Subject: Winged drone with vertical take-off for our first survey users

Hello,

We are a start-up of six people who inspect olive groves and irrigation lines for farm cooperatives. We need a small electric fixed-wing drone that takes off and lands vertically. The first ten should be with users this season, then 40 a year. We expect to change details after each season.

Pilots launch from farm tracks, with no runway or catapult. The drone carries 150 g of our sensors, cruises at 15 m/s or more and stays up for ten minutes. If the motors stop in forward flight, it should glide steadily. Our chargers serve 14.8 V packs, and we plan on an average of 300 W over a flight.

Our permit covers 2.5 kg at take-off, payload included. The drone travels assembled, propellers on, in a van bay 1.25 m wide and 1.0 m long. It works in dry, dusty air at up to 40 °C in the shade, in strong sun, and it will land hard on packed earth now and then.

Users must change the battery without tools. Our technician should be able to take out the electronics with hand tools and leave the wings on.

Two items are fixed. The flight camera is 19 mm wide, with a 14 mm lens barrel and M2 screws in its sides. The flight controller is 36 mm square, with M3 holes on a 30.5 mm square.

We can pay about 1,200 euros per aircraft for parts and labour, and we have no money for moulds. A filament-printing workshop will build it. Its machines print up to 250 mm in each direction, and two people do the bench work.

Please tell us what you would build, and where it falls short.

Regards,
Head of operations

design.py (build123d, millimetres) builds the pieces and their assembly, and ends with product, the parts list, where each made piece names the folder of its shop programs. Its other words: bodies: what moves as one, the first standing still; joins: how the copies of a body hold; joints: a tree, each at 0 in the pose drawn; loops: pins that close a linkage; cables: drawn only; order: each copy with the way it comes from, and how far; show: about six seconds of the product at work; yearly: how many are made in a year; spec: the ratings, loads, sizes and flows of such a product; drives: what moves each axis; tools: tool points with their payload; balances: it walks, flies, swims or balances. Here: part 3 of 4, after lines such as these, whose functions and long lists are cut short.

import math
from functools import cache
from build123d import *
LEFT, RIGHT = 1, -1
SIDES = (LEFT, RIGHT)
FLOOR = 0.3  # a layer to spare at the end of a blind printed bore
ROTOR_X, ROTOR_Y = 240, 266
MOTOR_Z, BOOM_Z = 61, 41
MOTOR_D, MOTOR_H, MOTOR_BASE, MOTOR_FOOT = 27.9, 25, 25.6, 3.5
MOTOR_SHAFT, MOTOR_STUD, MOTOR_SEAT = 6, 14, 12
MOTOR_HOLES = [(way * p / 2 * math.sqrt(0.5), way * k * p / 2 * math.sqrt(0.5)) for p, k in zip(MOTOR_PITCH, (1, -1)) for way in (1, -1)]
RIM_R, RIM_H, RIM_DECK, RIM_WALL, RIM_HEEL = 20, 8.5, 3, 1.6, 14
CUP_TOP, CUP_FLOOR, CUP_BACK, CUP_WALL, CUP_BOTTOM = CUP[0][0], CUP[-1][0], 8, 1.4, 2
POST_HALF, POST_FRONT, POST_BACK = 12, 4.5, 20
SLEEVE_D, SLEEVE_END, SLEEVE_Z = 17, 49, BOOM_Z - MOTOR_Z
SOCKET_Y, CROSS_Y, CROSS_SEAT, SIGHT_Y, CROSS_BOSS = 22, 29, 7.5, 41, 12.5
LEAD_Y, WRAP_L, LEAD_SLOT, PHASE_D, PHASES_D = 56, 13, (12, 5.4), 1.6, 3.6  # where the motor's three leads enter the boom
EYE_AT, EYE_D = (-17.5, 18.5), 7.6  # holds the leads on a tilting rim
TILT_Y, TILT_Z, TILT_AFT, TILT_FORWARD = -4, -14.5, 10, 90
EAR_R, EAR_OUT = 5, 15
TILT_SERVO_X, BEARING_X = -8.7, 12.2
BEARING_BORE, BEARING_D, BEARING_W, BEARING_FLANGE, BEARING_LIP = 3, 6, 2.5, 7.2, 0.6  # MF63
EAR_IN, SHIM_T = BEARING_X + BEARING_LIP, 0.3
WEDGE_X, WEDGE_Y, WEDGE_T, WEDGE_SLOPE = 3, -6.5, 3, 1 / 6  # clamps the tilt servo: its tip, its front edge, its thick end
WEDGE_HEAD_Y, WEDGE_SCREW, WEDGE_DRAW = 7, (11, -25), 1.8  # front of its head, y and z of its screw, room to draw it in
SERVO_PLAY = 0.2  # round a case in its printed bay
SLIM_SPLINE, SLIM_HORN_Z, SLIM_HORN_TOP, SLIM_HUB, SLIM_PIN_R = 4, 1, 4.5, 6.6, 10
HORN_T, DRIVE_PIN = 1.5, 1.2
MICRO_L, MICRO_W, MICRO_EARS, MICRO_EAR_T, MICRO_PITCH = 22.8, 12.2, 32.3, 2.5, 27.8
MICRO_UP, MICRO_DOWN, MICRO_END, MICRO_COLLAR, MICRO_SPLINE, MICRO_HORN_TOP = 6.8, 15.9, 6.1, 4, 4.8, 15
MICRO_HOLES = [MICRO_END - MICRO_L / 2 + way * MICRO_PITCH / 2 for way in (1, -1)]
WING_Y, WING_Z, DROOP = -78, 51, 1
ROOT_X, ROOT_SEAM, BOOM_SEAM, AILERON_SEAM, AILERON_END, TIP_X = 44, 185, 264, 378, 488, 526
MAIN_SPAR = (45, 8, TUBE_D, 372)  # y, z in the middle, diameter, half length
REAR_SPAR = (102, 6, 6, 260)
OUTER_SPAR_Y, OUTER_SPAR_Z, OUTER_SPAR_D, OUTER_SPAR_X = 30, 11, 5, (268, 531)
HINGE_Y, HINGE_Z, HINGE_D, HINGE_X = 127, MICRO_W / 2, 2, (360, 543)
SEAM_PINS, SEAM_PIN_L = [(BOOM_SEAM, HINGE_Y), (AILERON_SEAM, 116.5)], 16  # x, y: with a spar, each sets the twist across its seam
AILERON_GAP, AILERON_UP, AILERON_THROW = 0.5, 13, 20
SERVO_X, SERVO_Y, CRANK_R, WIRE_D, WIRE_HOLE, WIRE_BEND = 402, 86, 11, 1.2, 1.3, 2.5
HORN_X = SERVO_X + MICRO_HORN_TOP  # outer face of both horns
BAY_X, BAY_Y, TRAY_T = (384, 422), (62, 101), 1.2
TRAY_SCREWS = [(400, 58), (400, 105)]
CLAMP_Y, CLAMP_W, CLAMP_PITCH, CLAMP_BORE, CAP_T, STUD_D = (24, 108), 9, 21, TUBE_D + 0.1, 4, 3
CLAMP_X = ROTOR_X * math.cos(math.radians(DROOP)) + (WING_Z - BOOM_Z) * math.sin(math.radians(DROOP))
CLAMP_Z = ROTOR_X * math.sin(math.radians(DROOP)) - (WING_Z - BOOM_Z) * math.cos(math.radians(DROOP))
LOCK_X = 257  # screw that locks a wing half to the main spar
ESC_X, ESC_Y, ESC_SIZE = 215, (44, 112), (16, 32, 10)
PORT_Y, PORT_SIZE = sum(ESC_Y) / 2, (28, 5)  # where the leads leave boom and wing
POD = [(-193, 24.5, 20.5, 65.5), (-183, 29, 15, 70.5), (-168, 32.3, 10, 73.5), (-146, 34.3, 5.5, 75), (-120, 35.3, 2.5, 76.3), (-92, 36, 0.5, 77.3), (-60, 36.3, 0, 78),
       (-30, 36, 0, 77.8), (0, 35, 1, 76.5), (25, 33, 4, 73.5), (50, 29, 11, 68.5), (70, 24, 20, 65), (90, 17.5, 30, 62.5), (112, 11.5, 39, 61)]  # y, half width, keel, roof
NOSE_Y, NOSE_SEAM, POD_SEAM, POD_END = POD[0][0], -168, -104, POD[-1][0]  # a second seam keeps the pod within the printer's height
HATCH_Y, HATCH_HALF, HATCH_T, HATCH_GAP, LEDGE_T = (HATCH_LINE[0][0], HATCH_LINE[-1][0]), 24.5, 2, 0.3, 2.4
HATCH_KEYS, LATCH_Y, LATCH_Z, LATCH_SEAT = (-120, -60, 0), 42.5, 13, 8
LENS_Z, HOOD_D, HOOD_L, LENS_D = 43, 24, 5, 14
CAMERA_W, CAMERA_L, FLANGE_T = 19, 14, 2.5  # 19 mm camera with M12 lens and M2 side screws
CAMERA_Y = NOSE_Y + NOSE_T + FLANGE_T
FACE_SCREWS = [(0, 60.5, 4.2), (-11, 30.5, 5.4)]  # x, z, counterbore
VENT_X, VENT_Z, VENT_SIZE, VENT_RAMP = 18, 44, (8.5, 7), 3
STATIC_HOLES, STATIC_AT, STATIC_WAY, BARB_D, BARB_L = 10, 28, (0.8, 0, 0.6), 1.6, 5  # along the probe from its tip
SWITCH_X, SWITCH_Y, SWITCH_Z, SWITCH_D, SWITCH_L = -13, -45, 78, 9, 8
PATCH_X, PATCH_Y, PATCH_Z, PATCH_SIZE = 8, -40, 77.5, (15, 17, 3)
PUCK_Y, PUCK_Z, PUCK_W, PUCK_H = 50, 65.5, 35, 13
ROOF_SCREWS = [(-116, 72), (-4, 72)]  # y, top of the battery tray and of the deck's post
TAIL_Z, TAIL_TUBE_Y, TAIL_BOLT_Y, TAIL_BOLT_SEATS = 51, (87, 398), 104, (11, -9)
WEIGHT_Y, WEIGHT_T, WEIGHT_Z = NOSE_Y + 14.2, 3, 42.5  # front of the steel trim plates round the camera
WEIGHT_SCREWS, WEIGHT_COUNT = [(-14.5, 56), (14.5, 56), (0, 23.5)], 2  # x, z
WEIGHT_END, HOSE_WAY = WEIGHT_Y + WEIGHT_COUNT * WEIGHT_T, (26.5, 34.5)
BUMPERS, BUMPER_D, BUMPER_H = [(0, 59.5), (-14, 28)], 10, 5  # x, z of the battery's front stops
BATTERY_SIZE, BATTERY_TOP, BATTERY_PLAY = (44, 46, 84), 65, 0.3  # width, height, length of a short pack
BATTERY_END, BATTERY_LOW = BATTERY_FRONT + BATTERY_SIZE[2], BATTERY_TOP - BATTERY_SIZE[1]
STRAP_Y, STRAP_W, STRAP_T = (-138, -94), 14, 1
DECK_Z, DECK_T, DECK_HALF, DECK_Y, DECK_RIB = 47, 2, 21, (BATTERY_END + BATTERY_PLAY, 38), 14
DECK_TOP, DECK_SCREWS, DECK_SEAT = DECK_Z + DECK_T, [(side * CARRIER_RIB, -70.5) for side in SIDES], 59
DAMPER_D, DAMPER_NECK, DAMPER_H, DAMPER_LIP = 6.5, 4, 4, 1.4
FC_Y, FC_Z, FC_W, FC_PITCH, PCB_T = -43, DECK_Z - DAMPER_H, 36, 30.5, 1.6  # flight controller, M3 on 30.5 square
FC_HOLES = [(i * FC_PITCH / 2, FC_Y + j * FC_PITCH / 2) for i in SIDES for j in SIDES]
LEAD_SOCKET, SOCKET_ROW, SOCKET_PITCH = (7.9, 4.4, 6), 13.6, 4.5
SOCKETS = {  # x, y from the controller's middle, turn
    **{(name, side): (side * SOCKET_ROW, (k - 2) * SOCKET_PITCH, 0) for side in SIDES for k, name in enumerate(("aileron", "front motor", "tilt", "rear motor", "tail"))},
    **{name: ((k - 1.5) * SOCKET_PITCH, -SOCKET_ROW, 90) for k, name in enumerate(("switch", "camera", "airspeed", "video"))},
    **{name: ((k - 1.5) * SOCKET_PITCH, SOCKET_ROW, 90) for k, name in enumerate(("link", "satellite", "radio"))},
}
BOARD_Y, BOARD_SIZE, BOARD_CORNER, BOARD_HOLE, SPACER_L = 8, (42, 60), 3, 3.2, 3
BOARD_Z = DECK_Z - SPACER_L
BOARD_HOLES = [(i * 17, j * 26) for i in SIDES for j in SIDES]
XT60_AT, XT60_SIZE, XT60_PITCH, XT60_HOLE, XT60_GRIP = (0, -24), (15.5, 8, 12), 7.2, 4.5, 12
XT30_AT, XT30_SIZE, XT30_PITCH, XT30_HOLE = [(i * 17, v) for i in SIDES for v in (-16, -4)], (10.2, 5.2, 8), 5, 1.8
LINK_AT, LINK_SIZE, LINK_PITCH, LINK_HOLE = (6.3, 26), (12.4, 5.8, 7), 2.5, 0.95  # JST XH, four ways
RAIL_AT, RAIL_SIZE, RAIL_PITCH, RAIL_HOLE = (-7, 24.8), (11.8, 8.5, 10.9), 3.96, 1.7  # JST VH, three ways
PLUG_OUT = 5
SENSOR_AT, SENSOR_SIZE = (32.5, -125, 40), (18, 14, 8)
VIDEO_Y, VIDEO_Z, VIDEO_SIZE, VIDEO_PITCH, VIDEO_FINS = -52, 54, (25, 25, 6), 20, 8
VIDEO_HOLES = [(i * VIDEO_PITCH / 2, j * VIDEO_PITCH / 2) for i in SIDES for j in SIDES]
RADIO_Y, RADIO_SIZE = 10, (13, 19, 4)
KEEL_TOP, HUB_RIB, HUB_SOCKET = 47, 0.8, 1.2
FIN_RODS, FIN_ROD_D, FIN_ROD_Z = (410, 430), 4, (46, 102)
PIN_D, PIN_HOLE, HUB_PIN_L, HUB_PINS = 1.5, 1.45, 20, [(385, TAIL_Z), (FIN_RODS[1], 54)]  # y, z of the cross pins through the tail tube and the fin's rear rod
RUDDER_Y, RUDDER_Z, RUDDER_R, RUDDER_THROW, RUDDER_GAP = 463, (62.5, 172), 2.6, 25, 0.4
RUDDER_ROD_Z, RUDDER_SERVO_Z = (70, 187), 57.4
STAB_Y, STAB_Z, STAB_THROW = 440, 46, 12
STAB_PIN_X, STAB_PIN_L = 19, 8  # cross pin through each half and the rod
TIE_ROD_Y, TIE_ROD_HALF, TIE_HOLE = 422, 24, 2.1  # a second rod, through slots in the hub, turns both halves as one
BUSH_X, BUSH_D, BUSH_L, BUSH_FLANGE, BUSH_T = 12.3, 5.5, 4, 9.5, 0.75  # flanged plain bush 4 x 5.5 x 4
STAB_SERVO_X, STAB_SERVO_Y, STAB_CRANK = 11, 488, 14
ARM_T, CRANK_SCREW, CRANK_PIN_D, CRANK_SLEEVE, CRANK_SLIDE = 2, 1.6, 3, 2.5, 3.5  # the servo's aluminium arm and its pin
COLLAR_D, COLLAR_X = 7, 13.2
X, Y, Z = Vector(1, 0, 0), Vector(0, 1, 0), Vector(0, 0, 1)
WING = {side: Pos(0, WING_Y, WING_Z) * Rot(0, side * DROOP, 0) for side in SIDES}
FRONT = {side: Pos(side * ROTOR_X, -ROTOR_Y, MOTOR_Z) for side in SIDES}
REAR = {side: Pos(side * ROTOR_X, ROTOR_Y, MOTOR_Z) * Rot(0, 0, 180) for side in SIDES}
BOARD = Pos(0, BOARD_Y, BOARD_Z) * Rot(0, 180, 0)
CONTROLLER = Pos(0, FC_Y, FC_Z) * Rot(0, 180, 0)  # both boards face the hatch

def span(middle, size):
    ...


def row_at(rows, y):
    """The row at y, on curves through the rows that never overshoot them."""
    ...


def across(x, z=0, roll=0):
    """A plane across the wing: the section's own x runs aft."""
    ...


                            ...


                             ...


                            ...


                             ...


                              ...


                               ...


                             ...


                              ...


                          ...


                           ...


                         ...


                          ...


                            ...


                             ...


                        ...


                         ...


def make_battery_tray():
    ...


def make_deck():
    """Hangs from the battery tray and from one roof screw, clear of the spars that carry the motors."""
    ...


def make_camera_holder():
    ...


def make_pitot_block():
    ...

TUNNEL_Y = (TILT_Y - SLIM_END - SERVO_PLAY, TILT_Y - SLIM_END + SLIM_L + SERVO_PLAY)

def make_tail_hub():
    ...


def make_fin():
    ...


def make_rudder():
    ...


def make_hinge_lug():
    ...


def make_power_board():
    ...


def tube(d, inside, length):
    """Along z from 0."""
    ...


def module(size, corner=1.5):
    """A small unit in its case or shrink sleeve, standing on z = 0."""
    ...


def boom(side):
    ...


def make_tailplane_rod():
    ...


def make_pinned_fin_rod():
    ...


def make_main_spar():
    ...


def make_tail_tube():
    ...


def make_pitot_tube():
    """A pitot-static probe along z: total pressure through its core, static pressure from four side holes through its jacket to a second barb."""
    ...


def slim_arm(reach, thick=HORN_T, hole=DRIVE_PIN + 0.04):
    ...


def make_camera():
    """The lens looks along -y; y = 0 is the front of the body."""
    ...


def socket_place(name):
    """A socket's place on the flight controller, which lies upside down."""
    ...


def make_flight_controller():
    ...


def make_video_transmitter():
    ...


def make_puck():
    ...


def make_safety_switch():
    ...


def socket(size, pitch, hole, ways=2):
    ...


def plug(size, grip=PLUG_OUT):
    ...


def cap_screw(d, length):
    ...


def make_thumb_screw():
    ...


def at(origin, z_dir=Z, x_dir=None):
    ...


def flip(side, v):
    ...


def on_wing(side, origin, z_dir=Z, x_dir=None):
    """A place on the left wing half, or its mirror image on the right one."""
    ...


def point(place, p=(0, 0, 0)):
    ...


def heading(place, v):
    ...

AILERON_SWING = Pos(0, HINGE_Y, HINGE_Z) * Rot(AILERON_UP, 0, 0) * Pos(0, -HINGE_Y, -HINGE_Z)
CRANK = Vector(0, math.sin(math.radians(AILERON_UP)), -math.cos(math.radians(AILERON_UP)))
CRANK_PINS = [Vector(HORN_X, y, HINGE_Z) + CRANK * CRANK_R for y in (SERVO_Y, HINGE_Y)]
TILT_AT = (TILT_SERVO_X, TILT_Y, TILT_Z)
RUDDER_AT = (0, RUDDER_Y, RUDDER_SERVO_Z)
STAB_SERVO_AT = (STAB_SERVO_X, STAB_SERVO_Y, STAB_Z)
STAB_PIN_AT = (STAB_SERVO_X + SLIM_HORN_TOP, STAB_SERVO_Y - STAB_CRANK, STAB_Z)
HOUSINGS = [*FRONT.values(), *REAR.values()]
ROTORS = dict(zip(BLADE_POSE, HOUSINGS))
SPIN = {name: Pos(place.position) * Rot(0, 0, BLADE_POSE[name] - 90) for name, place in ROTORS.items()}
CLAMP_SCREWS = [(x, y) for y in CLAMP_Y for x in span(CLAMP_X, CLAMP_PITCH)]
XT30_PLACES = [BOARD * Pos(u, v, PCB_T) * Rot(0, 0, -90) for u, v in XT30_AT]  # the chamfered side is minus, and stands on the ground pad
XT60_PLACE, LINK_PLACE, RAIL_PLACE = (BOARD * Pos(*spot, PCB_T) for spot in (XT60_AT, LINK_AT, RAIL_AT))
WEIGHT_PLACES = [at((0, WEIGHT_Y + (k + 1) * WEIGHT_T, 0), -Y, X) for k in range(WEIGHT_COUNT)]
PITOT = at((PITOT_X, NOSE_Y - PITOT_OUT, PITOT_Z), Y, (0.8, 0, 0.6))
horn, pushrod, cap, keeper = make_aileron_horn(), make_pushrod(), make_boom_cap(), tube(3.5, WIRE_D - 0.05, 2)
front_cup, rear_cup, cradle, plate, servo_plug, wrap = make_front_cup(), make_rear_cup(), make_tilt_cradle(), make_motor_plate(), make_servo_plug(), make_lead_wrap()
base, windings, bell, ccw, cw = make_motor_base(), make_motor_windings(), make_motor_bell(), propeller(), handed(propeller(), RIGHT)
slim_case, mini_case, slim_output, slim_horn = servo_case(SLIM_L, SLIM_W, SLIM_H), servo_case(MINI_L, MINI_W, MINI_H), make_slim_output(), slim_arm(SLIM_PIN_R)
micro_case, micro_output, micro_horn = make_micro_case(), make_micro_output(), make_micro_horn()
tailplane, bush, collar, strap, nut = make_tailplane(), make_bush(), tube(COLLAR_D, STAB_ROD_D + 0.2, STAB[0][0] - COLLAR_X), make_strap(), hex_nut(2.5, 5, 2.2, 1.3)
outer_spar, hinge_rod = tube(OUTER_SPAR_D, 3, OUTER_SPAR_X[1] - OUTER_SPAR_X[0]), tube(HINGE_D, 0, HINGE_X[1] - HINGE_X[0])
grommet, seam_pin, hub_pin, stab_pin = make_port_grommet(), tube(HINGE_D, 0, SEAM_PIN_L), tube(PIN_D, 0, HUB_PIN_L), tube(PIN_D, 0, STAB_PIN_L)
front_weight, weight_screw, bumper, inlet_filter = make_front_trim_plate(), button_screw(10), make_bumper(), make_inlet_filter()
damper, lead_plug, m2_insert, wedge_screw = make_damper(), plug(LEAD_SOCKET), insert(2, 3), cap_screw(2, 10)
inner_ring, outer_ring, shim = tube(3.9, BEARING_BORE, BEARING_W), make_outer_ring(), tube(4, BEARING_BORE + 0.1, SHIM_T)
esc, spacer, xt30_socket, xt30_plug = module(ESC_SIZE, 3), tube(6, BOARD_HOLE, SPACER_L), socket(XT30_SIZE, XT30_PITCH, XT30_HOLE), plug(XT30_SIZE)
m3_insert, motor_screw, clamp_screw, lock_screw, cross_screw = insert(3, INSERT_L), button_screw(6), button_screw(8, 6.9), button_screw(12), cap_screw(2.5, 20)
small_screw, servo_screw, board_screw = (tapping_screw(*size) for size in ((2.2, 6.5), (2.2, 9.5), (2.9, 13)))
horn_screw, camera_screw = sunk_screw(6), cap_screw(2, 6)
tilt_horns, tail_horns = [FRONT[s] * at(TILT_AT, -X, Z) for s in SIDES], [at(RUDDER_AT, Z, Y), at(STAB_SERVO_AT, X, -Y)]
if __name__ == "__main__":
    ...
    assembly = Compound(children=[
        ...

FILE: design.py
        *[Pos(s * VENT_X, NOSE_Y, VENT_Z - VENT_SIZE[1] / 2) * inlet_filter for s in SIDES],  # Inlet filter
        Pos() * make_deck(),  # Deck-1
        Pos() * make_battery_tray(),  # Battery tray-1
        *[place * front_weight for place in WEIGHT_PLACES],  # Front trim plate
        *[at((x, WEIGHT_Y, z), Y) * m3_insert for x, z in WEIGHT_SCREWS],  # Trim insert
        *[at((x, WEIGHT_END, z), Y) * weight_screw for x, z in WEIGHT_SCREWS],  # Trim screw
        *[at((x, WEIGHT_END, z), -Y) * bumper for x, z in BUMPERS],  # Battery bumper
        Pos() * make_camera_holder(),  # Camera holder-1
        Pos() * make_pitot_block(),  # Pitot block-1
        Pos(0, CAMERA_Y, LENS_Z) * make_camera(),  # Camera-1
        PITOT * make_pitot_tube(),  # Pitot tube-1
        Pos(0, PUCK_Y, PUCK_Z) * make_puck(),  # Satellite receiver-1
        Pos(SWITCH_X, SWITCH_Y, SWITCH_Z) * make_safety_switch(),  # Safety switch-1
        Pos(PATCH_X, PATCH_Y, PATCH_Z) * module(PATCH_SIZE),  # Video antenna-1
        CONTROLLER * make_flight_controller(),  # Flight controller-1
        *[at((x, y, FC_Z), -Z) * damper for x, y in FC_HOLES],  # Controller damper
        *[CONTROLLER * socket_place(name) * lead_plug for name in SOCKETS],  # Lead plug
        at(SENSOR_AT, -X, Y) * module(SENSOR_SIZE),  # Airspeed sensor-1
        Pos(0, VIDEO_Y, VIDEO_Z) * make_video_transmitter(),  # Video transmitter-1
        *[Pos(x, VIDEO_Y + y, VIDEO_Z + PCB_T) * small_screw for x, y in VIDEO_HOLES],  # Video screw
        Pos(0, RADIO_Y, DECK_TOP) * module(RADIO_SIZE),  # Radio receiver-1
        at((0, BATTERY_END, (BATTERY_TOP + BATTERY_LOW) / 2), -Y, X) * module(BATTERY_SIZE, 3),  # Battery-1
        *[Pos(0, y, 0) * strap for y in STRAP_Y],  # Battery strap
        BOARD * make_power_board(),  # Power board-1
        XT60_PLACE * socket(XT60_SIZE, XT60_PITCH, XT60_HOLE),  # Battery socket-1
        XT60_PLACE * plug(XT60_SIZE, XT60_GRIP),  # Battery plug-1
        *[place * xt30_socket for place in XT30_PLACES],  # Controller socket
        *[place * xt30_plug for place in XT30_PLACES],  # Controller plug
        LINK_PLACE * socket(LINK_SIZE, LINK_PITCH, LINK_HOLE, 4),  # Link socket-1
        LINK_PLACE * plug(LINK_SIZE),  # Link plug-1
        RAIL_PLACE * socket(RAIL_SIZE, RAIL_PITCH, RAIL_HOLE, 3),  # Servo rail socket-1
        RAIL_PLACE * plug(RAIL_SIZE),  # Servo rail plug-1
        *[Pos(u, BOARD_Y + v, BOARD_Z) * spacer for u, v in BOARD_HOLES],  # Board spacer
        *[at((u, BOARD_Y + v, BOARD_Z - PCB_T), -Z) * board_screw for u, v in BOARD_HOLES],  # Board screw
        *[at((x, y, FC_Z - PCB_T - DAMPER_LIP), -Z) * board_screw for x, y in FC_HOLES],  # Controller screw
        *[at((x, y, DECK_SEAT), -Z) * board_screw for x, y in DECK_SCREWS],  # Deck screw
        *[at((side * (CAMERA_W / 2 + 2.5), CAMERA_Y + 6, LENS_Z), side * X) * camera_screw for side in SIDES],  # Camera screw
        *[at((x, NOSE_Y + 2, z), -Y) * small_screw for x, z, _ in FACE_SCREWS],  # Nose screw
        Pos(0, *ROOF_SCREWS[0]) * m3_insert,  # Deck insert-1
        Pos(0, *ROOF_SCREWS[1]) * m2_insert,  # Small insert-1
        Pos(0, ROOF_SCREWS[0][0], ROOF_SCREWS[0][1] + 2.5) * motor_screw,  # Front roof screw-1
        Pos(0, ROOF_SCREWS[1][0], ROOF_SCREWS[1][1] + 2.5) * camera_screw,  # Rear roof screw-1
        at((0, LATCH_Y, LATCH_Z), -Z) * m3_insert,  # Hatch insert-1
        at((0, LATCH_Y, LATCH_SEAT), -Z) * make_thumb_screw(),  # Hatch screw-1
        Pos(0, WING_Y + MAIN_SPAR[0], WING_Z + MAIN_SPAR[1]) * make_main_spar(),  # Main spar-1
        at((-REAR_SPAR[3], WING_Y + REAR_SPAR[0], WING_Z + REAR_SPAR[1]), X) * tube(REAR_SPAR[2], 4, 2 * REAR_SPAR[3]),  # Rear spar-1
        WING[LEFT] * make_left_root_panel(),  # Left root panel-1
        WING[RIGHT] * make_right_root_panel(),  # Right root panel-1
        WING[LEFT] * make_left_boom_panel(),  # Left boom panel-1
        WING[RIGHT] * make_right_boom_panel(),  # Right boom panel-1

        WING[LEFT] * make_left_middle_panel(),  # Left middle panel-1
        WING[RIGHT] * make_right_middle_panel(),  # Right middle panel-1
        WING[LEFT] * make_left_outer_panel(),  # Left outer panel-1
        WING[RIGHT] * make_right_outer_panel(),  # Right outer panel-1
        WING[LEFT] * make_left_wing_tip(),  # Left wing tip-1
        WING[RIGHT] * make_right_wing_tip(),  # Right wing tip-1
        WING[LEFT] * AILERON_SWING * make_left_aileron(),  # Left aileron-1
        WING[RIGHT] * AILERON_SWING * make_right_aileron(),  # Right aileron-1
        WING[LEFT] * make_left_servo_tray(),  # Left servo tray-1
        WING[RIGHT] * make_right_servo_tray(),  # Right servo tray-1
        WING[LEFT] * make_left_saddle(),  # Left saddle-1
        WING[RIGHT] * make_right_saddle(),  # Right saddle-1
        *[on_wing(s, (OUTER_SPAR_X[0], OUTER_SPAR_Y, OUTER_SPAR_Z), X) * outer_spar for s in SIDES],  # Outer spar
        *[on_wing(s, (x - SEAM_PIN_L / 2, y, HINGE_Z), X) * seam_pin for s in SIDES for x, y in SEAM_PINS],  # Seam pin
        *[on_wing(s, (HINGE_X[0], HINGE_Y, HINGE_Z), X) * hinge_rod for s in SIDES],  # Aileron rod
        *[WING[s] * AILERON_SWING * across(s * (HORN_X - HORN_T / 2) - HORN_T / 2).location * horn for s in SIDES],  # Aileron horn
        *[on_wing(s, (SERVO_X, SERVO_Y, HINGE_Z), X, Y) * micro_case for s in SIDES],  # Aileron servo
        *[on_wing(s, (SERVO_X, SERVO_Y, HINGE_Z), X, CRANK) * micro_output for s in SIDES],  # Aileron servo output
        *[on_wing(s, (SERVO_X, SERVO_Y, HINGE_Z), X, CRANK) * micro_horn for s in SIDES],  # Aileron servo horn
        *[WING[s] * at(flip(s, CRANK_PINS[0] + X * WIRE_BEND), -s * Z, Y) * pushrod for s in SIDES],  # Pushrod
        *[on_wing(s, pin - X * (HORN_T + 0.2), -X) * keeper for s in SIDES for pin in CRANK_PINS],  # Keeper
        *[on_wing(s, (SERVO_X + MICRO_EAR_T, SERVO_Y + y, HINGE_Z), X) * servo_screw for s in SIDES for y in MICRO_HOLES],  # Servo screw
        *[on_wing(s, (x, y, -TRAY_T), -Z) * small_screw for s in SIDES for x, y in TRAY_SCREWS],  # Tray screw
        *[on_wing(s, (x, y, CLAMP_Z), -Z) * m3_insert for s in SIDES for x, y in CLAMP_SCREWS],  # Clamp insert
        *[on_wing(s, (x, y, CLAMP_Z - CAP_T), -Z) * clamp_screw for s in SIDES for x, y in CLAMP_SCREWS],  # Clamp screw
        *[on_wing(s, (CLAMP_X, y, CLAMP_Z), Z, X) * cap for s in SIDES for y in CLAMP_Y],  # Boom cap
        *[on_wing(s, (LOCK_X, MAIN_SPAR[0], 0), -Z) * m3_insert for s in SIDES],  # Lock insert
        *[on_wing(s, (LOCK_X, MAIN_SPAR[0], 0), -Z) * lock_screw for s in SIDES],  # Lock screw
        *[on_wing(s, (ESC_X, y, 0), -Z, X) * esc for s in SIDES for y in ESC_Y],  # Speed controller
        Pos(ROTOR_X, 0, BOOM_Z) * boom(LEFT),  # Left boom-1
        Pos(-ROTOR_X, 0, BOOM_Z) * boom(RIGHT),  # Right boom-1
        *[at((s * ROTOR_X, WING_Y + PORT_Y, BOOM_Z), Z, -s * X) * grommet for s in SIDES],  # Port grommet
        *[place * Pos(0, LEAD_Y, SLEEVE_Z) * wrap for place in HOUSINGS],  # Lead wrap
        *[FRONT[s] * front_cup for s in SIDES],  # Front cup
        *[FRONT[s] * servo_plug for s in SIDES],  # Servo plug
        *[FRONT[s] * at((TILT_SERVO_X + WEDGE_DRAW, *WEDGE_SCREW), -X) * m2_insert for s in SIDES],  # Wedge insert
        *[FRONT[s] * at((-POST_HALF, *WEDGE_SCREW), -X) * wedge_screw for s in SIDES],  # Wedge screw
        *[FRONT[s] * cradle for s in SIDES],  # Tilt cradle
        *[REAR[s] * rear_cup for s in SIDES],  # Rear cup
        *[REAR[s] * plate for s in SIDES],  # Motor plate
        *[REAR[s] * at((0, 0, CUP_FLOOR + CUP_BOTTOM + FLOOR), -Z) * m3_insert for s in SIDES],  # Stem insert
        *[REAR[s] * at((0, 0, CUP_FLOOR), -Z) * motor_screw for s in SIDES],  # Stem screw
        *[at(point(place, (0, CROSS_Y, SLEEVE_Z)) + X * CROSS_SEAT, X) * cross_screw for place in HOUSINGS],  # Cross screw
        *[at(point(place, (0, CROSS_Y, SLEEVE_Z)) - X * CROSS_SEAT, -X, Y) * nut for place in HOUSINGS],  # Cross nut
        *[FRONT[s] * at((BEARING_X, TILT_Y, TILT_Z), X) * outer_ring for s in SIDES],  # Tilt bearing outer
        *[FRONT[s] * at((BEARING_X, TILT_Y, TILT_Z), X) * inner_ring for s in SIDES],  # Tilt bearing inner
        *[FRONT[s] * at((BEARING_X, TILT_Y, TILT_Z), X) * m3_insert for s in SIDES],  # Pivot insert
        *[FRONT[s] * at((BEARING_X + BEARING_W, TILT_Y, TILT_Z), X) * shim for s in SIDES],  # Pivot shim
        *[FRONT[s] * at((BEARING_X + BEARING_W + SHIM_T, TILT_Y, TILT_Z), X) * motor_screw for s in SIDES],  # Pivot screw
        *[FRONT[s] * at((-EAR_OUT, TILT_Y, TILT_Z), -X) * horn_screw for s in SIDES],  # Horn screw
        *[FRONT[s] * at(TILT_AT, -X, -Y) * slim_case for s in SIDES],  # Slim servo
        *[place * slim_output for place in tilt_horns],  # Slim servo output
        *[place * slim_horn for place in tilt_horns],  # Slim servo horn
        *[place * mini_case for place in (at(RUDDER_AT, Z, Y), at(STAB_SERVO_AT, X, Y))],  # Mini servo
        *[place * slim_output for place in tail_horns],  # Mini servo output
        tail_horns[0] * slim_horn,  # Short servo horn-1
        tail_horns[1] * slim_arm(STAB_CRANK, ARM_T, CRANK_SCREW),  # Long servo horn-1
        *[place * base for place in HOUSINGS],  # Motor base
        *[place * windings for place in HOUSINGS],  # Motor windings
        *[place * bell for place in SPIN.values()],  # Motor bell
        *[place * at((x, y, -RIM_DECK), -Z) * motor_screw for place in HOUSINGS for x, y in MOTOR_HOLES],  # Motor screw
        *[SPIN[name] * Pos(0, 0, MOTOR_H) * cw for name in ("front left", "rear right")],  # Clockwise propeller
        *[SPIN[name] * Pos(0, 0, MOTOR_H) * ccw for name in ("front right", "rear left")],  # Anticlockwise propeller
        Pos(0, 0, TAIL_Z) * make_tail_tube(),  # Tail tube-1
        at((TAIL_BOLT_SEATS[0], TAIL_BOLT_Y, TAIL_Z), X) * cap_screw(2.5, 25),  # Tail screw-1
        at((TAIL_BOLT_SEATS[1], TAIL_BOLT_Y, TAIL_Z), -X, Y) * nut,  # Tail nut-1
        Pos() * make_tail_hub(),  # Tail hub-1
        Pos() * make_fin(),  # Fin-1
        Pos() * make_rudder(),  # Rudder-1
        Pos() * make_hinge_lug(),  # Hinge lug-1
        Pos(0, FIN_RODS[0], FIN_ROD_Z[0]) * tube(FIN_ROD_D, 0, FIN_ROD_Z[1] - FIN_ROD_Z[0]),  # Fin rod-1
        Pos(0, FIN_RODS[1], FIN_ROD_Z[0]) * make_pinned_fin_rod(),  # Pinned fin rod-1
        *[at((-HUB_PIN_L / 2, y, z), X) * hub_pin for y, z in HUB_PINS],  # Hub pin
        Pos(0, RUDDER_Y, RUDDER_ROD_Z[0]) * tube(HINGE_D, 0, RUDDER_ROD_Z[1] - RUDDER_ROD_Z[0]),  # Rudder rod-1
        Pos(0, RUDDER_Y + SLIM_PIN_R, RUDDER_SERVO_Z + SLIM_HORN_TOP - HORN_T) * tube(DRIVE_PIN, 0, 8),  # Rudder pin-1
        at(STAB_PIN_AT, X) * tube(CRANK_PIN_D, CRANK_SCREW + 0.1, CRANK_SLEEVE),  # Pin sleeve-1
        at(Vector(STAB_PIN_AT) + X * CRANK_SLEEVE, X) * cap_screw(CRANK_SCREW, 5),  # Tailplane pin-1
        *[Pos(0, 0, STAB_Z) * Rot(0, turn, 0) * tailplane for turn in (0, 180)],  # Tailplane
        Pos(0, STAB_Y, STAB_Z) * make_tailplane_rod(),  # Tailplane rod-1
        at((-TIE_ROD_HALF, TIE_ROD_Y, STAB_Z), X) * tube(HINGE_D, 0, 2 * TIE_ROD_HALF),  # Tie rod-1
        *[Pos(s * STAB_PIN_X, STAB_Y, STAB_Z - STAB_PIN_L / 2) * stab_pin for s in SIDES],  # Cross pin
        *[at((s * BUSH_X, STAB_Y, STAB_Z), s * X) * bush for s in SIDES],  # Tailplane bush
        *[at((s * COLLAR_X, STAB_Y, STAB_Z), s * X) * collar for s in SIDES],  # Tailplane collar
    ])


# ---------------------------------------------------------------- product

WHITE, CREAM, BLACK, CARBON = "#ecebe8 plastic", "#e9e0cf plastic", "black plastic", "#1b1b1d plastic"
HANDS = {LEFT: "Left", RIGHT: "Right"}
PRINTED = {
    **dict.fromkeys(["Pod centre", "Pod front", "Nose cap", "Hatch", "Tail hub", "Fin", "Rudder", "Tailplane"], ("ASA", WHITE)),
    **{f"{hand} {name}": ("ASA", WHITE) for hand in HANDS.values() for name in ("root panel", "boom panel", "middle panel", "outer panel", "wing tip", "aileron", "servo tray")},
    **dict.fromkeys(["Left saddle", "Right saddle", "Front cup", "Rear cup", "Servo plug", "Tilt cradle", "Motor plate", "Boom cap", "Deck"], ("ASA", CREAM)),  # bears the sun, a hot motor or a warm transmitter
    **dict.fromkeys(["Battery tray", "Aileron horn"], ("PETG", CREAM)),
    **dict.fromkeys(["Camera holder", "Pitot block", "Hinge lug"], ("PETG", BLACK)),
}


def unit(name, grams, finish=BLACK, material="plastic", **more):
    return {"bought": name, "grams": grams, "finish": finish, "material": material, **more}


def carbon(name, grams):
    return unit(name, grams, CARBON, "carbon fibre")


def thread(male, d, pitch, start, end):
    return {"male": male, "d": d, "pitch": pitch, "from": start, "to": end}


def steel(name):
    return {"bought": name, "finish": "blackened steel"}


MOTOR = "brushless outrunner motor 2212, 920 KV, shaft 6"
SLIM = "hobby servo slim 10 g, digital, steel gears, 8.4 V, 0.52 N m"
MINI = "hobby servo slim 6 g, digital, steel gears, 8.4 V, 0.18 N m"
MICRO = "hobby servo micro 13 g, metal gears, high-voltage type, 8.4 V, 0.18 N m"
BEARING = "flanged ball bearing MF63ZZ, 3 x 6 x 2.5"
PROP_THREAD = [thread(False, MOTOR_SHAFT, 1, [0, 0, 0], [0, 0, MOTOR_STUD + 1])]  # the two clockwise motors and propellers are bought with a left-hand thread, so that all four tighten as they run
HORN_THREAD = [thread(False, 2, 0.4, [0, 0, SLIM_HORN_TOP - 0.8], [0, 0, -1])]
pieces = {
    **{name: {"folder": name.lower().replace(" ", "_"), "material": material, "finish": finish} for name, (material, finish) in PRINTED.items()},
    "Pushrod": {"folder": "pushrod", "material": "stainless spring steel 301", "finish": "stainless steel"},
    "Front trim plate": {"folder": "front_trim_plate", "material": "mild steel S235", "finish": "zinc steel"},
    "Power board": {"folder": "power_board", "material": "FR4", "finish": "green plastic"},
    "Main spar": carbon("roll-wrapped carbon tube 10 x 8, cut to 744, drilled through the wings' inserts", 33),
    "Rear spar": carbon("carbon tube 6 x 4, cut to 520", 13),
    "Outer spar": carbon("carbon tube 5 x 3, cut to 263", 5),
    "Left boom": carbon("roll-wrapped carbon tube 10 x 8, cut to 488, drilled and slotted", 21),
    "Right boom": carbon("roll-wrapped carbon tube 10 x 8, cut to 488, drilled and slotted the other way", 21),
    "Tail tube": carbon("roll-wrapped carbon tube 10 x 8, cut to 311 and drilled", 14),
    "Aileron rod": carbon("carbon rod 2, cut to 183", 0.9),
    "Rudder rod": carbon("carbon rod 2, cut to 117", 0.6),
    "Fin rod": carbon("carbon rod 4, cut to 56", 1.1),
    "Pinned fin rod": carbon("carbon rod 4, cut to 56 and drilled", 1.1),
    "Seam pin": carbon("carbon rod 2, cut to 16", 0.08),
    "Tie rod": carbon("carbon rod 2, cut to 48", 0.24),
    "Tailplane rod": carbon("carbon rod 4, cut to 110 and drilled", 2.1),
    "Motor base": unit(MOTOR, 7.4, "black anodised", "aluminium 7075", threads=[thread(False, 3, 0.5, [x, y, 0], [x, y, MOTOR_FOOT]) for x, y in MOTOR_HOLES]),
    "Motor windings": unit(MOTOR, 22.3, "copper", "copper on silicon steel"),
    "Motor bell": unit(MOTOR, 23.3, "black anodised", "aluminium and steel", threads=[thread(True, MOTOR_SHAFT, 1, [0, 0, MOTOR_H], [0, 0, MOTOR_H + MOTOR_STUD])]),
    "Clockwise propeller": unit("propeller 9 x 5, self-tightening M6 hub, clockwise", 12, "#26282d plastic", "PA6-GF30", threads=PROP_THREAD),
    "Anticlockwise propeller": unit("propeller 9 x 5, self-tightening M6 hub, anticlockwise", 12, "#26282d plastic", "PA6-GF30", threads=PROP_THREAD),
    "Speed controller": unit("brushless speed controller 30 A, 2 to 4 cells, in shrink sleeve", 10),
    "Slim servo": unit(SLIM, 9, "black anodised", "aluminium"),
    "Slim servo output": unit(SLIM, 0.6, "steel", "steel", threads=HORN_THREAD),
    "Slim servo horn": unit(SLIM, 0.4, BLACK, "PA6-GF30"),
    "Mini servo": unit(MINI, 5.4, "black anodised", "aluminium"),
    "Mini servo output": unit(MINI, 0.6, "steel", "steel", threads=HORN_THREAD),
    "Short servo horn": unit(MINI, 0.3, BLACK, "PA6-GF30"),  # the tail horns' own small screws are left out
    "Long servo horn": unit(MINI, 0.5, "black anodised", "aluminium 7075", threads=[thread(False, CRANK_SCREW, 0.35, [STAB_CRANK, 0, SLIM_HORN_TOP], [STAB_CRANK, 0, SLIM_HORN_TOP - ARM_T])]),
    "Pin sleeve": unit("spacer sleeve 1.7 x 3 x 2.5, stainless", 0.1, "stainless steel", "stainless steel"),
    "Aileron servo": unit(MICRO, 12.7, BLACK, "PA6-GF30"),
    "Aileron servo output": unit(MICRO, 0.7, "brass", "brass"),
    "Aileron servo horn": unit(MICRO, 0.4, "white plastic", "acetal"),
    "Keeper": unit("push-on silicone keeper for 1.2 mm wire", 0.02, "white rubber", "silicone"),
    "Camera": unit("flight camera 19 mm, M12 lens, 5 V 0.6 W", 9, threads=[thread(False, 2, 0.4, [s * CAMERA_W / 2, 6, 0], [s * (CAMERA_W / 2 - 4), 6, 0]) for s in SIDES]),
    "Pitot tube": unit("pitot-static probe 2.5 x 32 with two hose barbs", 1, "stainless steel", "stainless steel"),
    "Satellite receiver": unit("satellite receiver with compass, 5 V 0.3 W, on foam tape", 18),
    "Safety switch": unit("safety push button 9 mm with lamp, 3.3 V", 2),
    "Video antenna": unit("omnidirectional low-profile antenna 5.8 GHz, a top-loaded monopole in a white case", 2, WHITE),
    "Flight controller": unit("flight controller 36 x 36 with gyros, foam-covered barometer, ten outputs and two 5 A servo rails, 5 V 1.5 W", 12, "#20304f plastic", "FR4"),
    "Controller damper": unit("silicone damping grommet M3 for a 4 mm hole, 6.5 x 7", 0.2, "blue rubber", "silicone"),
    "Lead plug": unit("keyed cable plug for a servo or signal lead, 2 A", 0.2, "white plastic"),
    "Airspeed sensor": unit("differential airspeed sensor with two ports, 5 V 0.03 W", 4),
    "Video transmitter": unit("video transmitter 5.8 GHz 200 mW with finned heat sink, 5 V 2 W", 11, "red anodised", "aluminium"),
    "Radio receiver": unit("radio receiver 2.4 GHz with ceramic antenna, 5 V 0.3 W", 2),
    "Battery": unit("lithium polymer pack 4S, short type 84 x 46 x 44, 14.8 V, 4200 mAh, 30C, with pull tab, balance lead, 70 A fuse, protection and thermistor", 370, "#2b55a0 plastic"),
    "Battery strap": unit("hook-and-loop strap 14 x 220", 2.5, "black fabric", "fabric"),
    "Battery bumper": {"bought": "FOOT 10x5"},
    "Hatch filter": unit("open-cell filter foam, 30 pores per inch, 3 thick, cut to 26 x 28", 0.1, "black fabric", "polyurethane foam"),
    "Inlet filter": unit("open-cell filter foam, 30 pores per inch, cut to 8.5 x 7 x 3.5 with one sloping side", 0.01, "black fabric", "polyurethane foam"),
    "Battery socket": unit("XT60 board connector, 60 A", 4, "yellow plastic"),
    "Battery plug": unit("XT60 cable plug with grip sheath, 60 A", 5, "yellow plastic"),
    "Controller socket": unit("XT30 board connector, 30 A", 1, "yellow plastic"),
    "Controller plug": unit("XT30 cable plug, 30 A", 1, "yellow plastic"),
    "Link socket": unit("JST XH board connector, four ways", 0.4, "white plastic"),
    "Link plug": unit("JST XH cable plug, four ways", 0.4, "white plastic"),
    "Servo rail socket": unit("JST VH board connector, three ways, 10 A", 1, "white plastic"),
    "Servo rail plug": unit("JST VH cable plug, three ways, 10 A", 1, "white plastic"),
    "Lead wrap": unit("rubber lead-out sleeve 12 x 13", 0.6, "black rubber", "rubber"),
    "Port grommet": unit("oval rubber grommet for a slot 28 x 5", 0.3, "black rubber", "rubber"),
    "Board spacer": unit("nylon spacer sleeve 3.2 x 6 x 3", 0.1, "white plastic", "PA6"),
    "Tailplane collar": unit("nylon spacer sleeve 4.2 x 7 x 2.8", 0.1, BLACK, "PA6"),
    "Tailplane bush": unit("flanged plain bush 4 x 5.5 x 4, flange 9.5, plastic", 0.12, "dark grey plastic", "PA6"),
    "Tilt bearing outer": unit(BEARING, 0.25, "steel", "steel"),
    "Tilt bearing inner": unit(BEARING, 0.1, "steel", "steel"),
    "Pivot shim": unit("shim washer 3.1 x 4 x 0.3", 0.01, "steel", "steel"),
    "Rudder pin": {"bought": "ISO2338 1.2x8"},
    "Hub pin": {"bought": "ISO2338 1.5x20"},
    "Cross pin": {"bought": "ISO2338 1.5x8"},
    **dict.fromkeys(["Deck insert", "Hatch insert", "Clamp insert", "Lock insert", "Stem insert", "Pivot insert", "Trim insert"], {"bought": "INSERT M3x4"}),
    **dict.fromkeys(["Small insert", "Wedge insert"], {"bought": "INSERT M2x3"}),
    # Machine screws without a nylon-insert nut are bought with a locking patch
    **dict.fromkeys(["Motor screw", "Stem screw"], {"bought": "ISO7380 M3x6"}),
    "Front roof screw": {"bought": "ISO7380 M3x6", "finish": "stainless steel"},
    "Hatch screw": unit("knurled thumb screw M3 x 10, low, head 12 x 2.5", 2.6, "stainless steel", "stainless steel 303", threads=[thread(True, 3, 0.5, [0, 0, 0], [0, 0, -10])]),
    "Trim screw": {"bought": "ISO7380 M3x10"},
    "Wedge screw": {"bought": "ISO4762 M2x10"},
    "Tailplane pin": steel("ISO4762 M1.6x5"),
    **dict.fromkeys(["Nose screw", "Tray screw", "Video screw"], steel("TAPPING 2.2x6.5")),
    **dict.fromkeys(["Camera screw", "Rear roof screw"], steel("ISO4762 M2x6")),
    **dict.fromkeys(["Cross nut", "Tail nut"], unit("nylon-insert nut M2.5, 5 across flats, 3.5 high", 0.35, "zinc steel", "steel", threads=[thread(False, 2.5, 0.45, [0, 0, 0], [0, 0, 3.5])])),
    "Servo screw": steel("TAPPING 2.2x9.5"),
    **dict.fromkeys(["Board screw", "Controller screw", "Deck screw"], {"bought": "TAPPING 2.9x13"}),
    "Clamp screw": unit("flanged button head screw M3 x 8, flange 6.9", 0.7, "blackened steel", "steel", threads=[thread(True, 3, 0.5, [0, 0, 0], [0, 0, -8])]),
    "Lock screw": {"bought": "ISO7380 M3x12"},
    "Cross screw": {"bought": "ISO4762 M2.5x20"},
    "Tail screw": {"bought": "ISO4762 M2.5x25", "finish": "brass"},
    "Horn screw": {"bought": "ISO10642 M2x6", "finish": "stainless steel"},
    "Pivot screw": {"bought": "ISO7380 M3x6", "finish": "stainless steel"},
}


def copies(name, *numbers):
    return [f"{name}-{n}" for n in numbers or (1,)]


NUMBER = {LEFT: 1, RIGHT: 2}
PROPELLERS = dict(zip(ROTORS, ("Clockwise propeller-1", "Anticlockwise propeller-1", "Anticlockwise propeller-2", "Clockwise propeller-2")))
RUDDER_SERVO = ["Mini servo-1", "Mini servo output-1", "Short servo horn-1"]
STAB_SERVO = ["Mini servo-2", "Mini servo output-2", "Long servo horn-1"]


def slim(n):
    return [f"Slim servo-{n}", f"Slim servo output-{n}", f"Slim servo horn-{n}"]


def motor(n):
    return [f"Motor base-{n}", f"Motor windings-{n}", f"Motor bell-{n}"]


def four(name, n):
    return copies(name, *range(4 * n - 3, 4 * n + 1))


def two(name, n):
    return copies(name, 2 * n - 1, 2 * n)


def hinge(name, on, moves, where, axis, **more):
    return {"name": name, "type": "hinge", "on": on, "moves": moves, "at": where, "axis": axis, **more}


def put(what, way, travel):
    return {"put": [what] if isinstance(what, str) else what, "from": way, "travel": travel}


def group(name, first, *steps):
    return {"group": name, "steps": [{"put": [first] if isinstance(first, str) else first}, *steps]}


bodies = {
    "frame": ["Pod centre-1"],
    "tailplane": ["Tailplane rod-1", "Tie rod-1", *two("Tailplane", 1), *two("Tailplane collar", 1), *two("Cross pin", 1)],
    "tailplane crank": [*STAB_SERVO[1:], "Tailplane pin-1", "Pin sleeve-1"],
    "rudder": ["Rudder-1", "Rudder pin-1", *RUDDER_SERVO[1:]],
}
joints = [
    hinge("tailplane", "frame", "tailplane", (0, STAB_Y, STAB_Z), X, range=[-STAB_THROW, STAB_THROW]),
    hinge("tailplane crank", "frame", "tailplane crank", STAB_SERVO_AT, X, range=[-34, 34]),
    hinge("rudder", "frame", "rudder", RUDDER_AT, Z, range=[-RUDDER_THROW, RUDDER_THROW]),
]
loops = [{"between": ["tailplane", "tailplane crank"], "type": "slot", "at": Vector(STAB_PIN_AT) + X * 2, "axis": X, "along": Y}]
drives = [
    {"joint": "tailplane", "by": STAB_SERVO[:2], "rated": 0.14, "peak": 0.42, "speed": 200},  # crank and slot gear the servo down 2.4 to 1
    {"joint": "rudder", "by": RUDDER_SERVO[:2], "rated": 0.06, "peak": 0.18, "speed": 500},
]
# "glue" is epoxy on carbon and cyanoacrylate between prints; foam tape under receivers, sensor, antenna and speed controllers; and silicone adhesive, which can be cut free, at the tail's servos, the ailerons' rods and the foam filters
CONNECTORS = [(kind, n) for kind, count in (("Battery", 1), ("Link", 1), ("Servo rail", 1), ("Controller", 4)) for n in range(1, count + 1)]
LEAD_PLUGS = copies("Lead plug", *range(1, len(SOCKETS) + 1))
TRIM_PLATES = copies("Front trim plate", *range(1, WEIGHT_COUNT + 1))
joins = [
    ["Pod front-1", "Pod centre-1", "glue"], ["Nose cap-1", "Pod front-1", "glue"], ["Pitot block-1", "Nose cap-1", "glue"], ["Pitot tube-1", "Pitot block-1", "glue"],
    *[[f"{name}-1", "Pod centre-1", "glue"] for name in ("Satellite receiver", "Safety switch", "Video antenna")],
    ["Hatch filter-1", "Hatch-1", "glue"], *[[name, "Nose cap-1", "glue"] for name in two("Inlet filter", 1)],
    ["Airspeed sensor-1", "Pod front-1", "glue"], ["Radio receiver-1", "Deck-1", "glue"], *[[name, TRIM_PLATES[-1], "glue"] for name in two("Battery bumper", 1)],
    ["Deck insert-1", "Battery tray-1", "press"], ["Small insert-1", "Deck-1", "press"], ["Hatch insert-1", "Pod centre-1", "press"],
    *[[name, "Nose cap-1", "press"] for name in copies("Trim insert", 1, 2, 3)],
    *[[strap, held, "tie"] for strap in copies("Battery strap", 1, 2) for held in ("Battery-1", "Battery tray-1")],
    *[[f"{kind} socket-{n}", "Power board-1", "solder"] for kind, n in CONNECTORS],
    *[[f"{kind} plug-{n}", f"{kind} socket-{n}", "press"] for kind, n in CONNECTORS],
    *[[name, "Flight controller-1", "press"] for name in LEAD_PLUGS],
    *[[name, "Tail hub-1", "glue"] for name in ("Tail tube-1", RUDDER_SERVO[0], STAB_SERVO[0])],
    *[[name, "Fin-1", "glue"] for name in ("Hinge lug-1", "Rudder rod-1", "Fin rod-1", "Pinned fin rod-1")],
    *[[name, "Tail hub-1", "press"] for name in (*two("Hub pin", 1), *two("Tailplane bush", 1))],
    *[[f"Cross pin-{n}", f"Tailplane-{n}", "press"] for n in NUMBER.values()],
    ["Tie rod-1", "Tailplane-1", "glue"], ["Rudder pin-1", "Rudder-1", "glue"],
    ["Rudder pin-1", "Short servo horn-1", "press"],  # it only stands in the horn's hole, and lifts out with the fin
]
for side, hand in HANDS.items():
    n, word, spanwise = NUMBER[side], hand.lower(), heading(WING[side], X)
    root, inner, middle, outer, tip = (f"{hand} {name}-1" for name in ("root panel", "boom panel", "middle panel", "outer panel", "wing tip"))
    crank_pin, horn_pin = (point(WING[side], flip(side, pin - X * HORN_T / 2)) for pin in CRANK_PINS)
    bodies |= {
        f"{word} cradle": [f"Tilt cradle-{n}", f"Tilt bearing outer-{n}", f"Horn screw-{n}", *slim(n)[1:], *motor(n)[:2], *four("Motor screw", n)],
        f"{word} aileron": [f"{hand} aileron-1", f"Aileron horn-{n}"],
        f"{word} crank": [f"Aileron servo output-{n}", f"Aileron servo horn-{n}"],
        f"{word} pushrod": [f"Pushrod-{n}", *two("Keeper", n)],
    }
    joints += [
        hinge(f"{word} tilt", "frame", f"{word} cradle", point(FRONT[side], (0, TILT_Y, TILT_Z)), X, range=[-TILT_AFT, TILT_FORWARD], lifted=True),
        hinge(f"{word} aileron", "frame", f"{word} aileron", point(WING[side], (side * HORN_X, HINGE_Y, HINGE_Z)), spanwise, range=[-AILERON_THROW - AILERON_UP, AILERON_THROW - AILERON_UP]),
        hinge(f"{word} crank", "frame", f"{word} crank", point(WING[side], (side * HORN_X, SERVO_Y, HINGE_Z)), spanwise),
        hinge(f"{word} pushrod", f"{word} crank", f"{word} pushrod", crank_pin, spanwise),
    ]
    loops += [{"between": [f"{word} pushrod", f"{word} aileron"], "at": horn_pin, "axis": spanwise}]
    drives += [
        {"joint": f"{word} tilt", "by": slim(n)[:2], "rated": 0.17, "peak": 0.52, "speed": 400},
        {"joint": f"{word} aileron", "by": [f"Aileron servo-{n}", f"Aileron servo output-{n}"], "rated": 0.06, "peak": 0.18, "speed": 500},
    ]
    joins += [
        *[[a, b, "glue"] for a, b in ((root, inner), (inner, middle), (middle, outer), (outer, tip), (f"{hand} saddle-1", inner), (f"{hand} saddle-1", middle),
                                      (f"Aileron horn-{n}", f"{hand} aileron-1"), (f"Outer spar-{n}", middle), (f"Outer spar-{n}", outer), (f"Aileron rod-{n}", tip))],
        *[[name, middle, "glue"] for name in two("Seam pin", n)],
        *[[name, inner, "glue"] for name in two("Speed controller", n)],
        *[[name, f"{hand} boom-1", "glue"] for name in (*copies("Lead wrap", n, n + 2), f"Port grommet-{n}", *two("Boom cap", n))],
        *[[name, f"{hand} saddle-1", "press"] for name in (*four("Clamp insert", n), f"Lock insert-{n}")],
        *[[name, f"Pushrod-{n}", "press"] for name in two("Keeper", n)],
        [f"Stem insert-{n}", f"Motor plate-{n}", "press"], [f"Pivot insert-{n}", f"Front cup-{n}", "press"], [f"Wedge insert-{n}", f"Front cup-{n}", "press"],
    ]
for n, (name, place) in enumerate(ROTORS.items(), 1):
    bodies[f"{name} rotor"] = [f"Motor bell-{n}", PROPELLERS[name]]
    joints.append(hinge(f"{name} rotor", name.replace("front ", "") + " cradle" if "front" in name else "frame", f"{name} rotor", place.position, Z))
    drives.append({"joint": f"{name} rotor", "by": motor(n)[1:], "rated": 0.1, "peak": 0.15, "speed": 57000})


def wing_steps(side):
    hand, n = HANDS[side], NUMBER[side]
    out, up = heading(WING[side], (side, 0, 0)), heading(WING[side], Z)
    return [
        group(f"{hand} saddle", f"{hand} saddle-1", put([*four("Clamp insert", n), f"Lock insert-{n}"], -up, 15)),
        group(f"{hand} aileron", f"{hand} aileron-1", put(f"Aileron horn-{n}", -heading(WING[side] * AILERON_SWING, Z), 20)),
        group(f"{hand} tray", f"{hand} servo tray-1", put([f"Aileron servo{part}-{n}" for part in ("", " output", " horn")], up, 35), put(two("Servo screw", n), out, 30)),
        group(f"{hand} boom panel", f"{hand} boom panel-1", put(f"@{hand} saddle", out, 50)),
        # the panels are bonded end to end on the waxed spars, which line them up and stay free
        put(f"{hand} root panel-1", side * X, MAIN_SPAR[3]), put(f"@{hand} boom panel", side * X, MAIN_SPAR[3] - ROOT_SEAM + 10), put(f"Lock screw-{n}", -up, 25),
        group(f"{hand} middle panel", f"{hand} middle panel-1", put(f"Seam pin-{2 * n - 1}", -out, 12), put(f"Seam pin-{2 * n}", out, 12), put(f"Outer spar-{n}", out, 125)),
        put(f"@{hand} middle panel", side * X, 125), put(f"{hand} outer panel-1", out, 165), put(f"@{hand} aileron", Y, 60), put(f"{hand} wing tip-1", out, 20), put(f"Aileron rod-{n}", out, 200),
        put(f"@{hand} tray", -up, 30), put(two("Tray screw", n), -up, 15), put(f"Pushrod-{n}", out, 20), put(two("Keeper", n), -out, 12), put(two("Speed controller", n), -up, 15),
    ]


def boom_steps(side):
    hand, n, up = HANDS[side], NUMBER[side], heading(WING[side], Z)
    return [
        group(f"{hand} cradle", f"Tilt cradle-{n}", put([f"Tilt bearing outer-{n}", f"Tilt bearing inner-{n}"], -X, 6), put(motor(n), Z, 15), put(four("Motor screw", n), -Z, 30)),
        group(f"{hand} front housing", f"Front cup-{n}", put(f"Pivot insert-{n}", X, 12), put(f"Wedge insert-{n}", -X, 12), put(slim(n), -X, 35),
              put(f"Servo plug-{n}", (-1, 0, -WEDGE_SLOPE), 22), put(f"Wedge screw-{n}", -X, 15),
              put(f"@{hand} cradle", Z, 25), put(f"Pivot shim-{n}", X, 10), put(f"Pivot screw-{n}", X, 15), put(f"Horn screw-{n}", -X, 15)),
        group(f"{hand} plate", f"Motor plate-{n}", put(f"Stem insert-{n}", -Z, 10), put(motor(n + 2), Z, 15), put(four("Motor screw", n + 2), -Z, 40)),
        group(f"{hand} rear housing", f"Rear cup-{n}", put(f"@{hand} plate", Z, 35), put(f"Stem screw-{n}", -Z, 15)),
        group(f"{hand} boom", f"{hand} boom-1", put(f"Port grommet-{n}", -side * X, 10), put(two("Boom cap", n), -up, 15), put(f"Lead wrap-{n}", -Y, 50), put(f"Lead wrap-{n + 2}", Y, 50),
              put(f"@{hand} front housing", -Y, 40), put(f"@{hand} rear housing", Y, 40), put(copies("Cross nut", n, n + 2), -X, 15), put(copies("Cross screw", n, n + 2), X, 35)),
        put(f"@{hand} boom", -up, 30), put(four("Clamp screw", n), -up, 20),
    ]


order = [
    {"put": ["Pod centre-1"]},
    put("Hatch insert-1", -Z, 20),
    group("pod front", "Pod front-1", {"put": ["Airspeed sensor-1"], "path": [[-20, 0, 0], [0, 0, -60]]}),
    put("@pod front", -Y, 15),
    group("camera", "Camera holder-1", put("Camera-1", Y, 35), put("Camera screw-1", X, 15), put("Camera screw-2", -X, 15)),
    group("nose", "Nose cap-1", put(copies("Trim insert", 1, 2, 3), Y, 25), put("@camera", Y, 45), put(copies("Nose screw", 1, 2), -Y, 15), put("Pitot block-1", -Y, 15), put("Pitot tube-1", Y, 55), put(two("Inlet filter", 1), -Y, 15),
          *[put(name, Y, 30) for name in TRIM_PLATES], put(copies("Trim screw", 1, 2, 3), Y, 30), put(two("Battery bumper", 1), Y, 10)),
    put("@nose", -Y, 15),
    put(["Satellite receiver-1", "Safety switch-1", "Video antenna-1"], Z, 20),
    group("battery tray", "Battery tray-1", put("Deck insert-1", Z, 10), {"put": two("Battery strap", 1), "in_place": "threaded"}),
    put("@battery tray", -Z, 80), put("Front roof screw-1", Z, 15),
    group("fin", "Fin-1", put("Hinge lug-1", Y, 40), put("Rudder-1", Y, 30), put("Rudder rod-1", Z, 130), put("Rudder pin-1", -Z, 12), put(["Fin rod-1", "Pinned fin rod-1"], -Z, 70)),
    group("left tailplane", "Tailplane-1", put("Tie rod-1", -X, 15)),
    group("tail", "Tail hub-1", put("Tailplane bush-1", X, 10), put("Tailplane bush-2", -X, 10), put(RUDDER_SERVO, Z, 25), put(STAB_SERVO, X, 25),
          put("Pin sleeve-1", X, 10), put("Tailplane pin-1", X, 10), put("@fin", Z, 25), put("Tail tube-1", -Y, 45), put(two("Hub pin", 1), X, 30),
          put("Tailplane rod-1", X, 80), put("Tailplane collar-1", X, 50), put("Tailplane collar-2", -X, 50),
          put("@left tailplane", X, 70), put("Tailplane-2", -X, 70), put(two("Cross pin", 1), Z, 12)),
    put("@tail", Y, 40), put("Tail nut-1", -X, 15), put("Tail screw-1", X, 35),
    put("Main spar-1", X, MAIN_SPAR[3] + 55), put("Rear spar-1", X, REAR_SPAR[3] + 55),
    *[step for side in SIDES for step in wing_steps(side) + boom_steps(side)],
    group("board", "Power board-1", put([f"{kind} socket-{n}" for kind, n in CONNECTORS], -Z, 10)),
    group("controller", "Flight controller-1", put(four("Controller damper", 1), Z, 10)),
    group("deck", "Deck-1", put(["Small insert-1", "Video transmitter-1", "Radio receiver-1"], Z, 25), put(four("Video screw", 1), Z, 25),
          put("@controller", -Z, 10), put(four("Controller screw", 1), -Z, 25), put(four("Board spacer", 1), -Z, 10), put("@board", -Z, 10), put(four("Board screw", 1), -Z, 30)),
    put("@deck", -Z, 80),  # no lead passes over a spar: unplugged, it drops out again through the hatch after its three screws, with the wings on
    put(two("Deck screw", 1), -Z, 70), put("Rear roof screw-1", Z, 15),
    *[put(name, -Z, 45) for name in LEAD_PLUGS], put([f"{kind} plug-{n}" for kind, n in CONNECTORS[1:]], -Z, 45),
    put("Battery-1", -Z, 70),  # into the open straps, between its bumpers and the deck
    put("Battery plug-1", -Z, 45),
    group("hatch", "Hatch-1", put("Hatch filter-1", Z, 20)),
    {**put("@hatch", (0, 0.9, -0.45), 30), "turn": {"at": (0, HATCH_Y[0], row_at(POD, HATCH_Y[0])[2] + 1.5), "axis": X, "angle": -10}},
    put("Hatch screw-1", -Z, 20),
    put(list(PROPELLERS.values()), Z, 20),
]


def lead(d, finish, *corners, moving=None, riding=1):
    """A cable along straight runs, with bends of four diameters' radius; its first points may ride on a moving body."""
    corners = [Vector(c) for c in corners]
    ways = [(b - a).normalized() for a, b in zip(corners, corners[1:])]
    room = [(b - a).length * (0.95 if k in (0, len(ways) - 1) else 0.49) for k, (a, b) in enumerate(zip(corners, corners[1:]))]
    points = [(corners[0], ways[0])]
    for corner, a, b, before, after in zip(corners[1:], ways, ways[1:], room, room[1:]):
        back = min(max(4 * d * math.tan(math.radians(a.get_angle(b)) / 2), 2), before, after)
        points += [(corner - a * back, a), (corner + b * back, b)]
    points.append((corners[-1], ways[-1]))
    return {"d": d, "finish": finish, "through": [[moving if moving and k < riding else "frame", *spot] for k, spot in enumerate(points)]}


def bundle(d, finishes, *corners, **more):
    """Wires that lie together round one way."""
    radius, wires = 0.51 * d / math.sin(math.pi / len(finishes)), []
    middle = lead(d + radius / 4, None, *corners, **more)["through"]
    for k, finish in enumerate(finishes):
        before = middle[0][2]
        out, through = Plane(origin=(0, 0, 0), z_dir=before).x_dir.rotate(Axis((0, 0, 0), before), 360 * k / len(finishes)), []
        for body, spot, way in middle:
            out, before = out - (before + way) * (out.dot(way) / (1 + before.dot(way))), way
            through.append([body, spot + out * radius, way])
        wires.append({"d": d, "finish": finish, "through": through})
    return wires


def servo_lead(*corners):
    """Ground, 8.4 V and signal."""
    return bundle(0.8, (DARK, RED, ORANGE), *corners)


RED, DARK, ORANGE = "#8f1d18 rubber", "black rubber", "#b4561c plastic"

XT30_END, LINK_END, RAIL_END = (BOARD_Z - PCB_T - size[2] - PLUG_OUT for size in (XT30_SIZE, LINK_SIZE, RAIL_SIZE))
XT60_END, PLUG_END = BOARD_Z - PCB_T - XT60_SIZE[2] - XT60_GRIP, FC_Z - PCB_T - LEAD_SOCKET[2] - PLUG_OUT
SIDE_WAY, LOW_WAY = 26.5, PLUG_END - 7  # leads run down the pod's sides, and turn up into their plugs
SPOUT = [(0, LEAD_Y - 16, SLEEVE_Z + 16.5), (0, LEAD_Y + 6, SLEEVE_Z)]  # along the lead wrap's spout
FIXED_LEADS = [(0, 10, 2), (0, 16, 2), (0, 27, -6), *SPOUT]
# A tilting motor's leads are fast in the cradle's eye and in the boom's spout. Between them 80 mm hang in a loop beside the cup, under the rim; fully tilted they need 68.
TILTING_LEADS = [(0, 10, 2), (0, EYE_AT[1], 2.5), (*EYE_AT, 6), (*EYE_AT, -30), (-16, 32, -30), (-14, 33, -3), *SPOUT]


def into(name, z=LOW_WAY):
    """The last two corners of a lead that ends at the flight controller."""
    x, y, _ = SOCKETS[name]
    return (x, FC_Y + y, z), (x, FC_Y + y, PLUG_END)


def wing_cables(side):
    def w(*p):
        return point(WING[side], flip(side, p))

    def to_controller(y, name):
        return w(SIDE_WAY - 1, y, 9.5), (side * SIDE_WAY, WING_Y + y, LOW_WAY), *into((name, side))

    found, esc_z, pad = [], -ESC_SIZE[2] / 2 - 0.5, ESC_X + 4
    for place, way, middle, plug_v, name in zip((FRONT[side], REAR[side]), (1, -1), ESC_Y, (v for _, v in XT30_AT), ("front motor", "rear motor")):
        end, turn = middle + way * ESC_SIZE[1] / 2, PORT_Y - way * 7
        outside = [point(place, p) for p in (TILTING_LEADS if way > 0 else FIXED_LEADS)]
        found += bundle(PHASE_D, (DARK, RED, DARK), *outside, (side * ROTOR_X, WING_Y + turn, BOOM_Z), w(pad, turn, esc_z), w(pad, end, esc_z),  # three phases, 20 AWG
                        moving=f"{HANDS[side].lower()} cradle" if way > 0 else None, riding=5)
        for k, finish in zip((-1, 1), (RED, DARK)):  # supply, 18 AWG
            x, y, pin = ESC_X - 5 + 1.3 * k, end + way * (14.5 + 1.2 * k), BOARD_Y + plug_v + k * XT30_PITCH / 2
            found.append(lead(2, finish, w(x, end, -6), w(x, y, -6), w(x, y, 9.5), w(28, y, 9.5), (side * 28, pin - 10, 20), (side * XT30_AT[0][0], pin, 18), (side * XT30_AT[0][0], pin, XT30_END)))
        found.append(lead(1.1, "white plastic", w(ESC_X - 1, end, -4), w(ESC_X - 1, end + way * 13, -4), w(ESC_X - 1, end + way * 13, 12.5), *to_controller(PORT_Y - way * 9 - 3, name)))
    low = SLEEVE_Z - 2.7
    found += servo_lead(*(point(FRONT[side], p) for p in ((1, TUNNEL_Y[1] - SERVO_PLAY, TILT_Z - 2.7), (1, SOCKET_Y - 4, TILT_Z - 3), (0, SOCKET_Y + 2, low))), (side * ROTOR_X, WING_Y + PORT_Y - 8, BOOM_Z - 2.7),
                        (side * ROTOR_X, WING_Y + PORT_Y, BOOM_Z), w(ESC_X + 4, PORT_Y, CLAMP_Z), w(ESC_X + 4, PORT_Y, 6), *to_controller(PORT_Y - 8, "tilt"))
    found += servo_lead(w(SERVO_X - MICRO_DOWN, SERVO_Y, 8), w(AILERON_SEAM - 10, SERVO_Y, 9), w(BOOM_SEAM + 15, 62, 10), *to_controller(62, "aileron"))
    return found


def tail_lead(side, *in_hub):
    over = TAIL_Z + 2.5  # above the bolt and the pin that cross the tube
    return servo_lead(*into(("tail", side), LOW_WAY + 2)[::-1], (side * 23.5, FC_Y + 14, LOW_WAY + 2), (side * 23.5, DECK_Y[1] + 3, 42), (side * 1.1, 80, over), (side * 1.1, TAIL_TUBE_Y[1] - 6, over),
                      (side * 1.1, TAIL_TUBE_Y[1] + 4, TAIL_Z), (side * 1.5, FIN_RODS[0] - 5, KEEL_TOP - 13), (side * 1.5, FIN_RODS[0] + 6, KEEL_TOP - 13), *in_hub)


# Battery, 14.8 V: 28 A in hover and 65 A peak, through its 70 A fuse, the XT60 and a shunt to four XT30; each feeds a 30 A speed controller, and that one motor (15 A) by three phases.
# Two fused converters of 8.4 V, 4 A each on the power board feed the flight controller's two servo rails, by a 10 A plug and three 18 AWG wires: one the two tilt servos (1.5 A each at stall),
# the other the two aileron servos, the tailplane and the rudder servo (0.8 A each), so that a jammed tilt leaves the surfaces working. Each servo has its three-wire lead.
# 5 V, from a third fused converter, by the link cable (24 AWG, 1 A drawn): flight controller, and from its sockets camera, video transmitter, radio, satellite receiver and airspeed sensor.
# The link cable also carries the battery's current and voltage; each speed controller has a signal lead. The safety button blocks all outputs, and the XT60 isolates.
# Each phase has a 2 mm bullet plug at its speed controller; these are not drawn
# Nor is the foam that is packed round the leads in the ports under the wing
LINK_XY, RAIL_XY, RAIL_PAD = (-LINK_AT[0], BOARD_Y + LINK_AT[1]), (-RAIL_AT[0], BOARD_Y + RAIL_AT[1]), (1.5 * SOCKET_PITCH, FC_Y + SOCKET_ROW)
SENSOR_X, (SENSOR_FRONT, SENSOR_BACK) = SENSOR_AT[0] - SENSOR_SIZE[2] / 2, span(SENSOR_AT[1], SENSOR_SIZE[0])
STATIC_END = Z * (STATIC_AT - 1) + Vector(STATIC_WAY) * BARB_L
VIDEO_FRONT = VIDEO_Y - VIDEO_SIZE[1] / 2
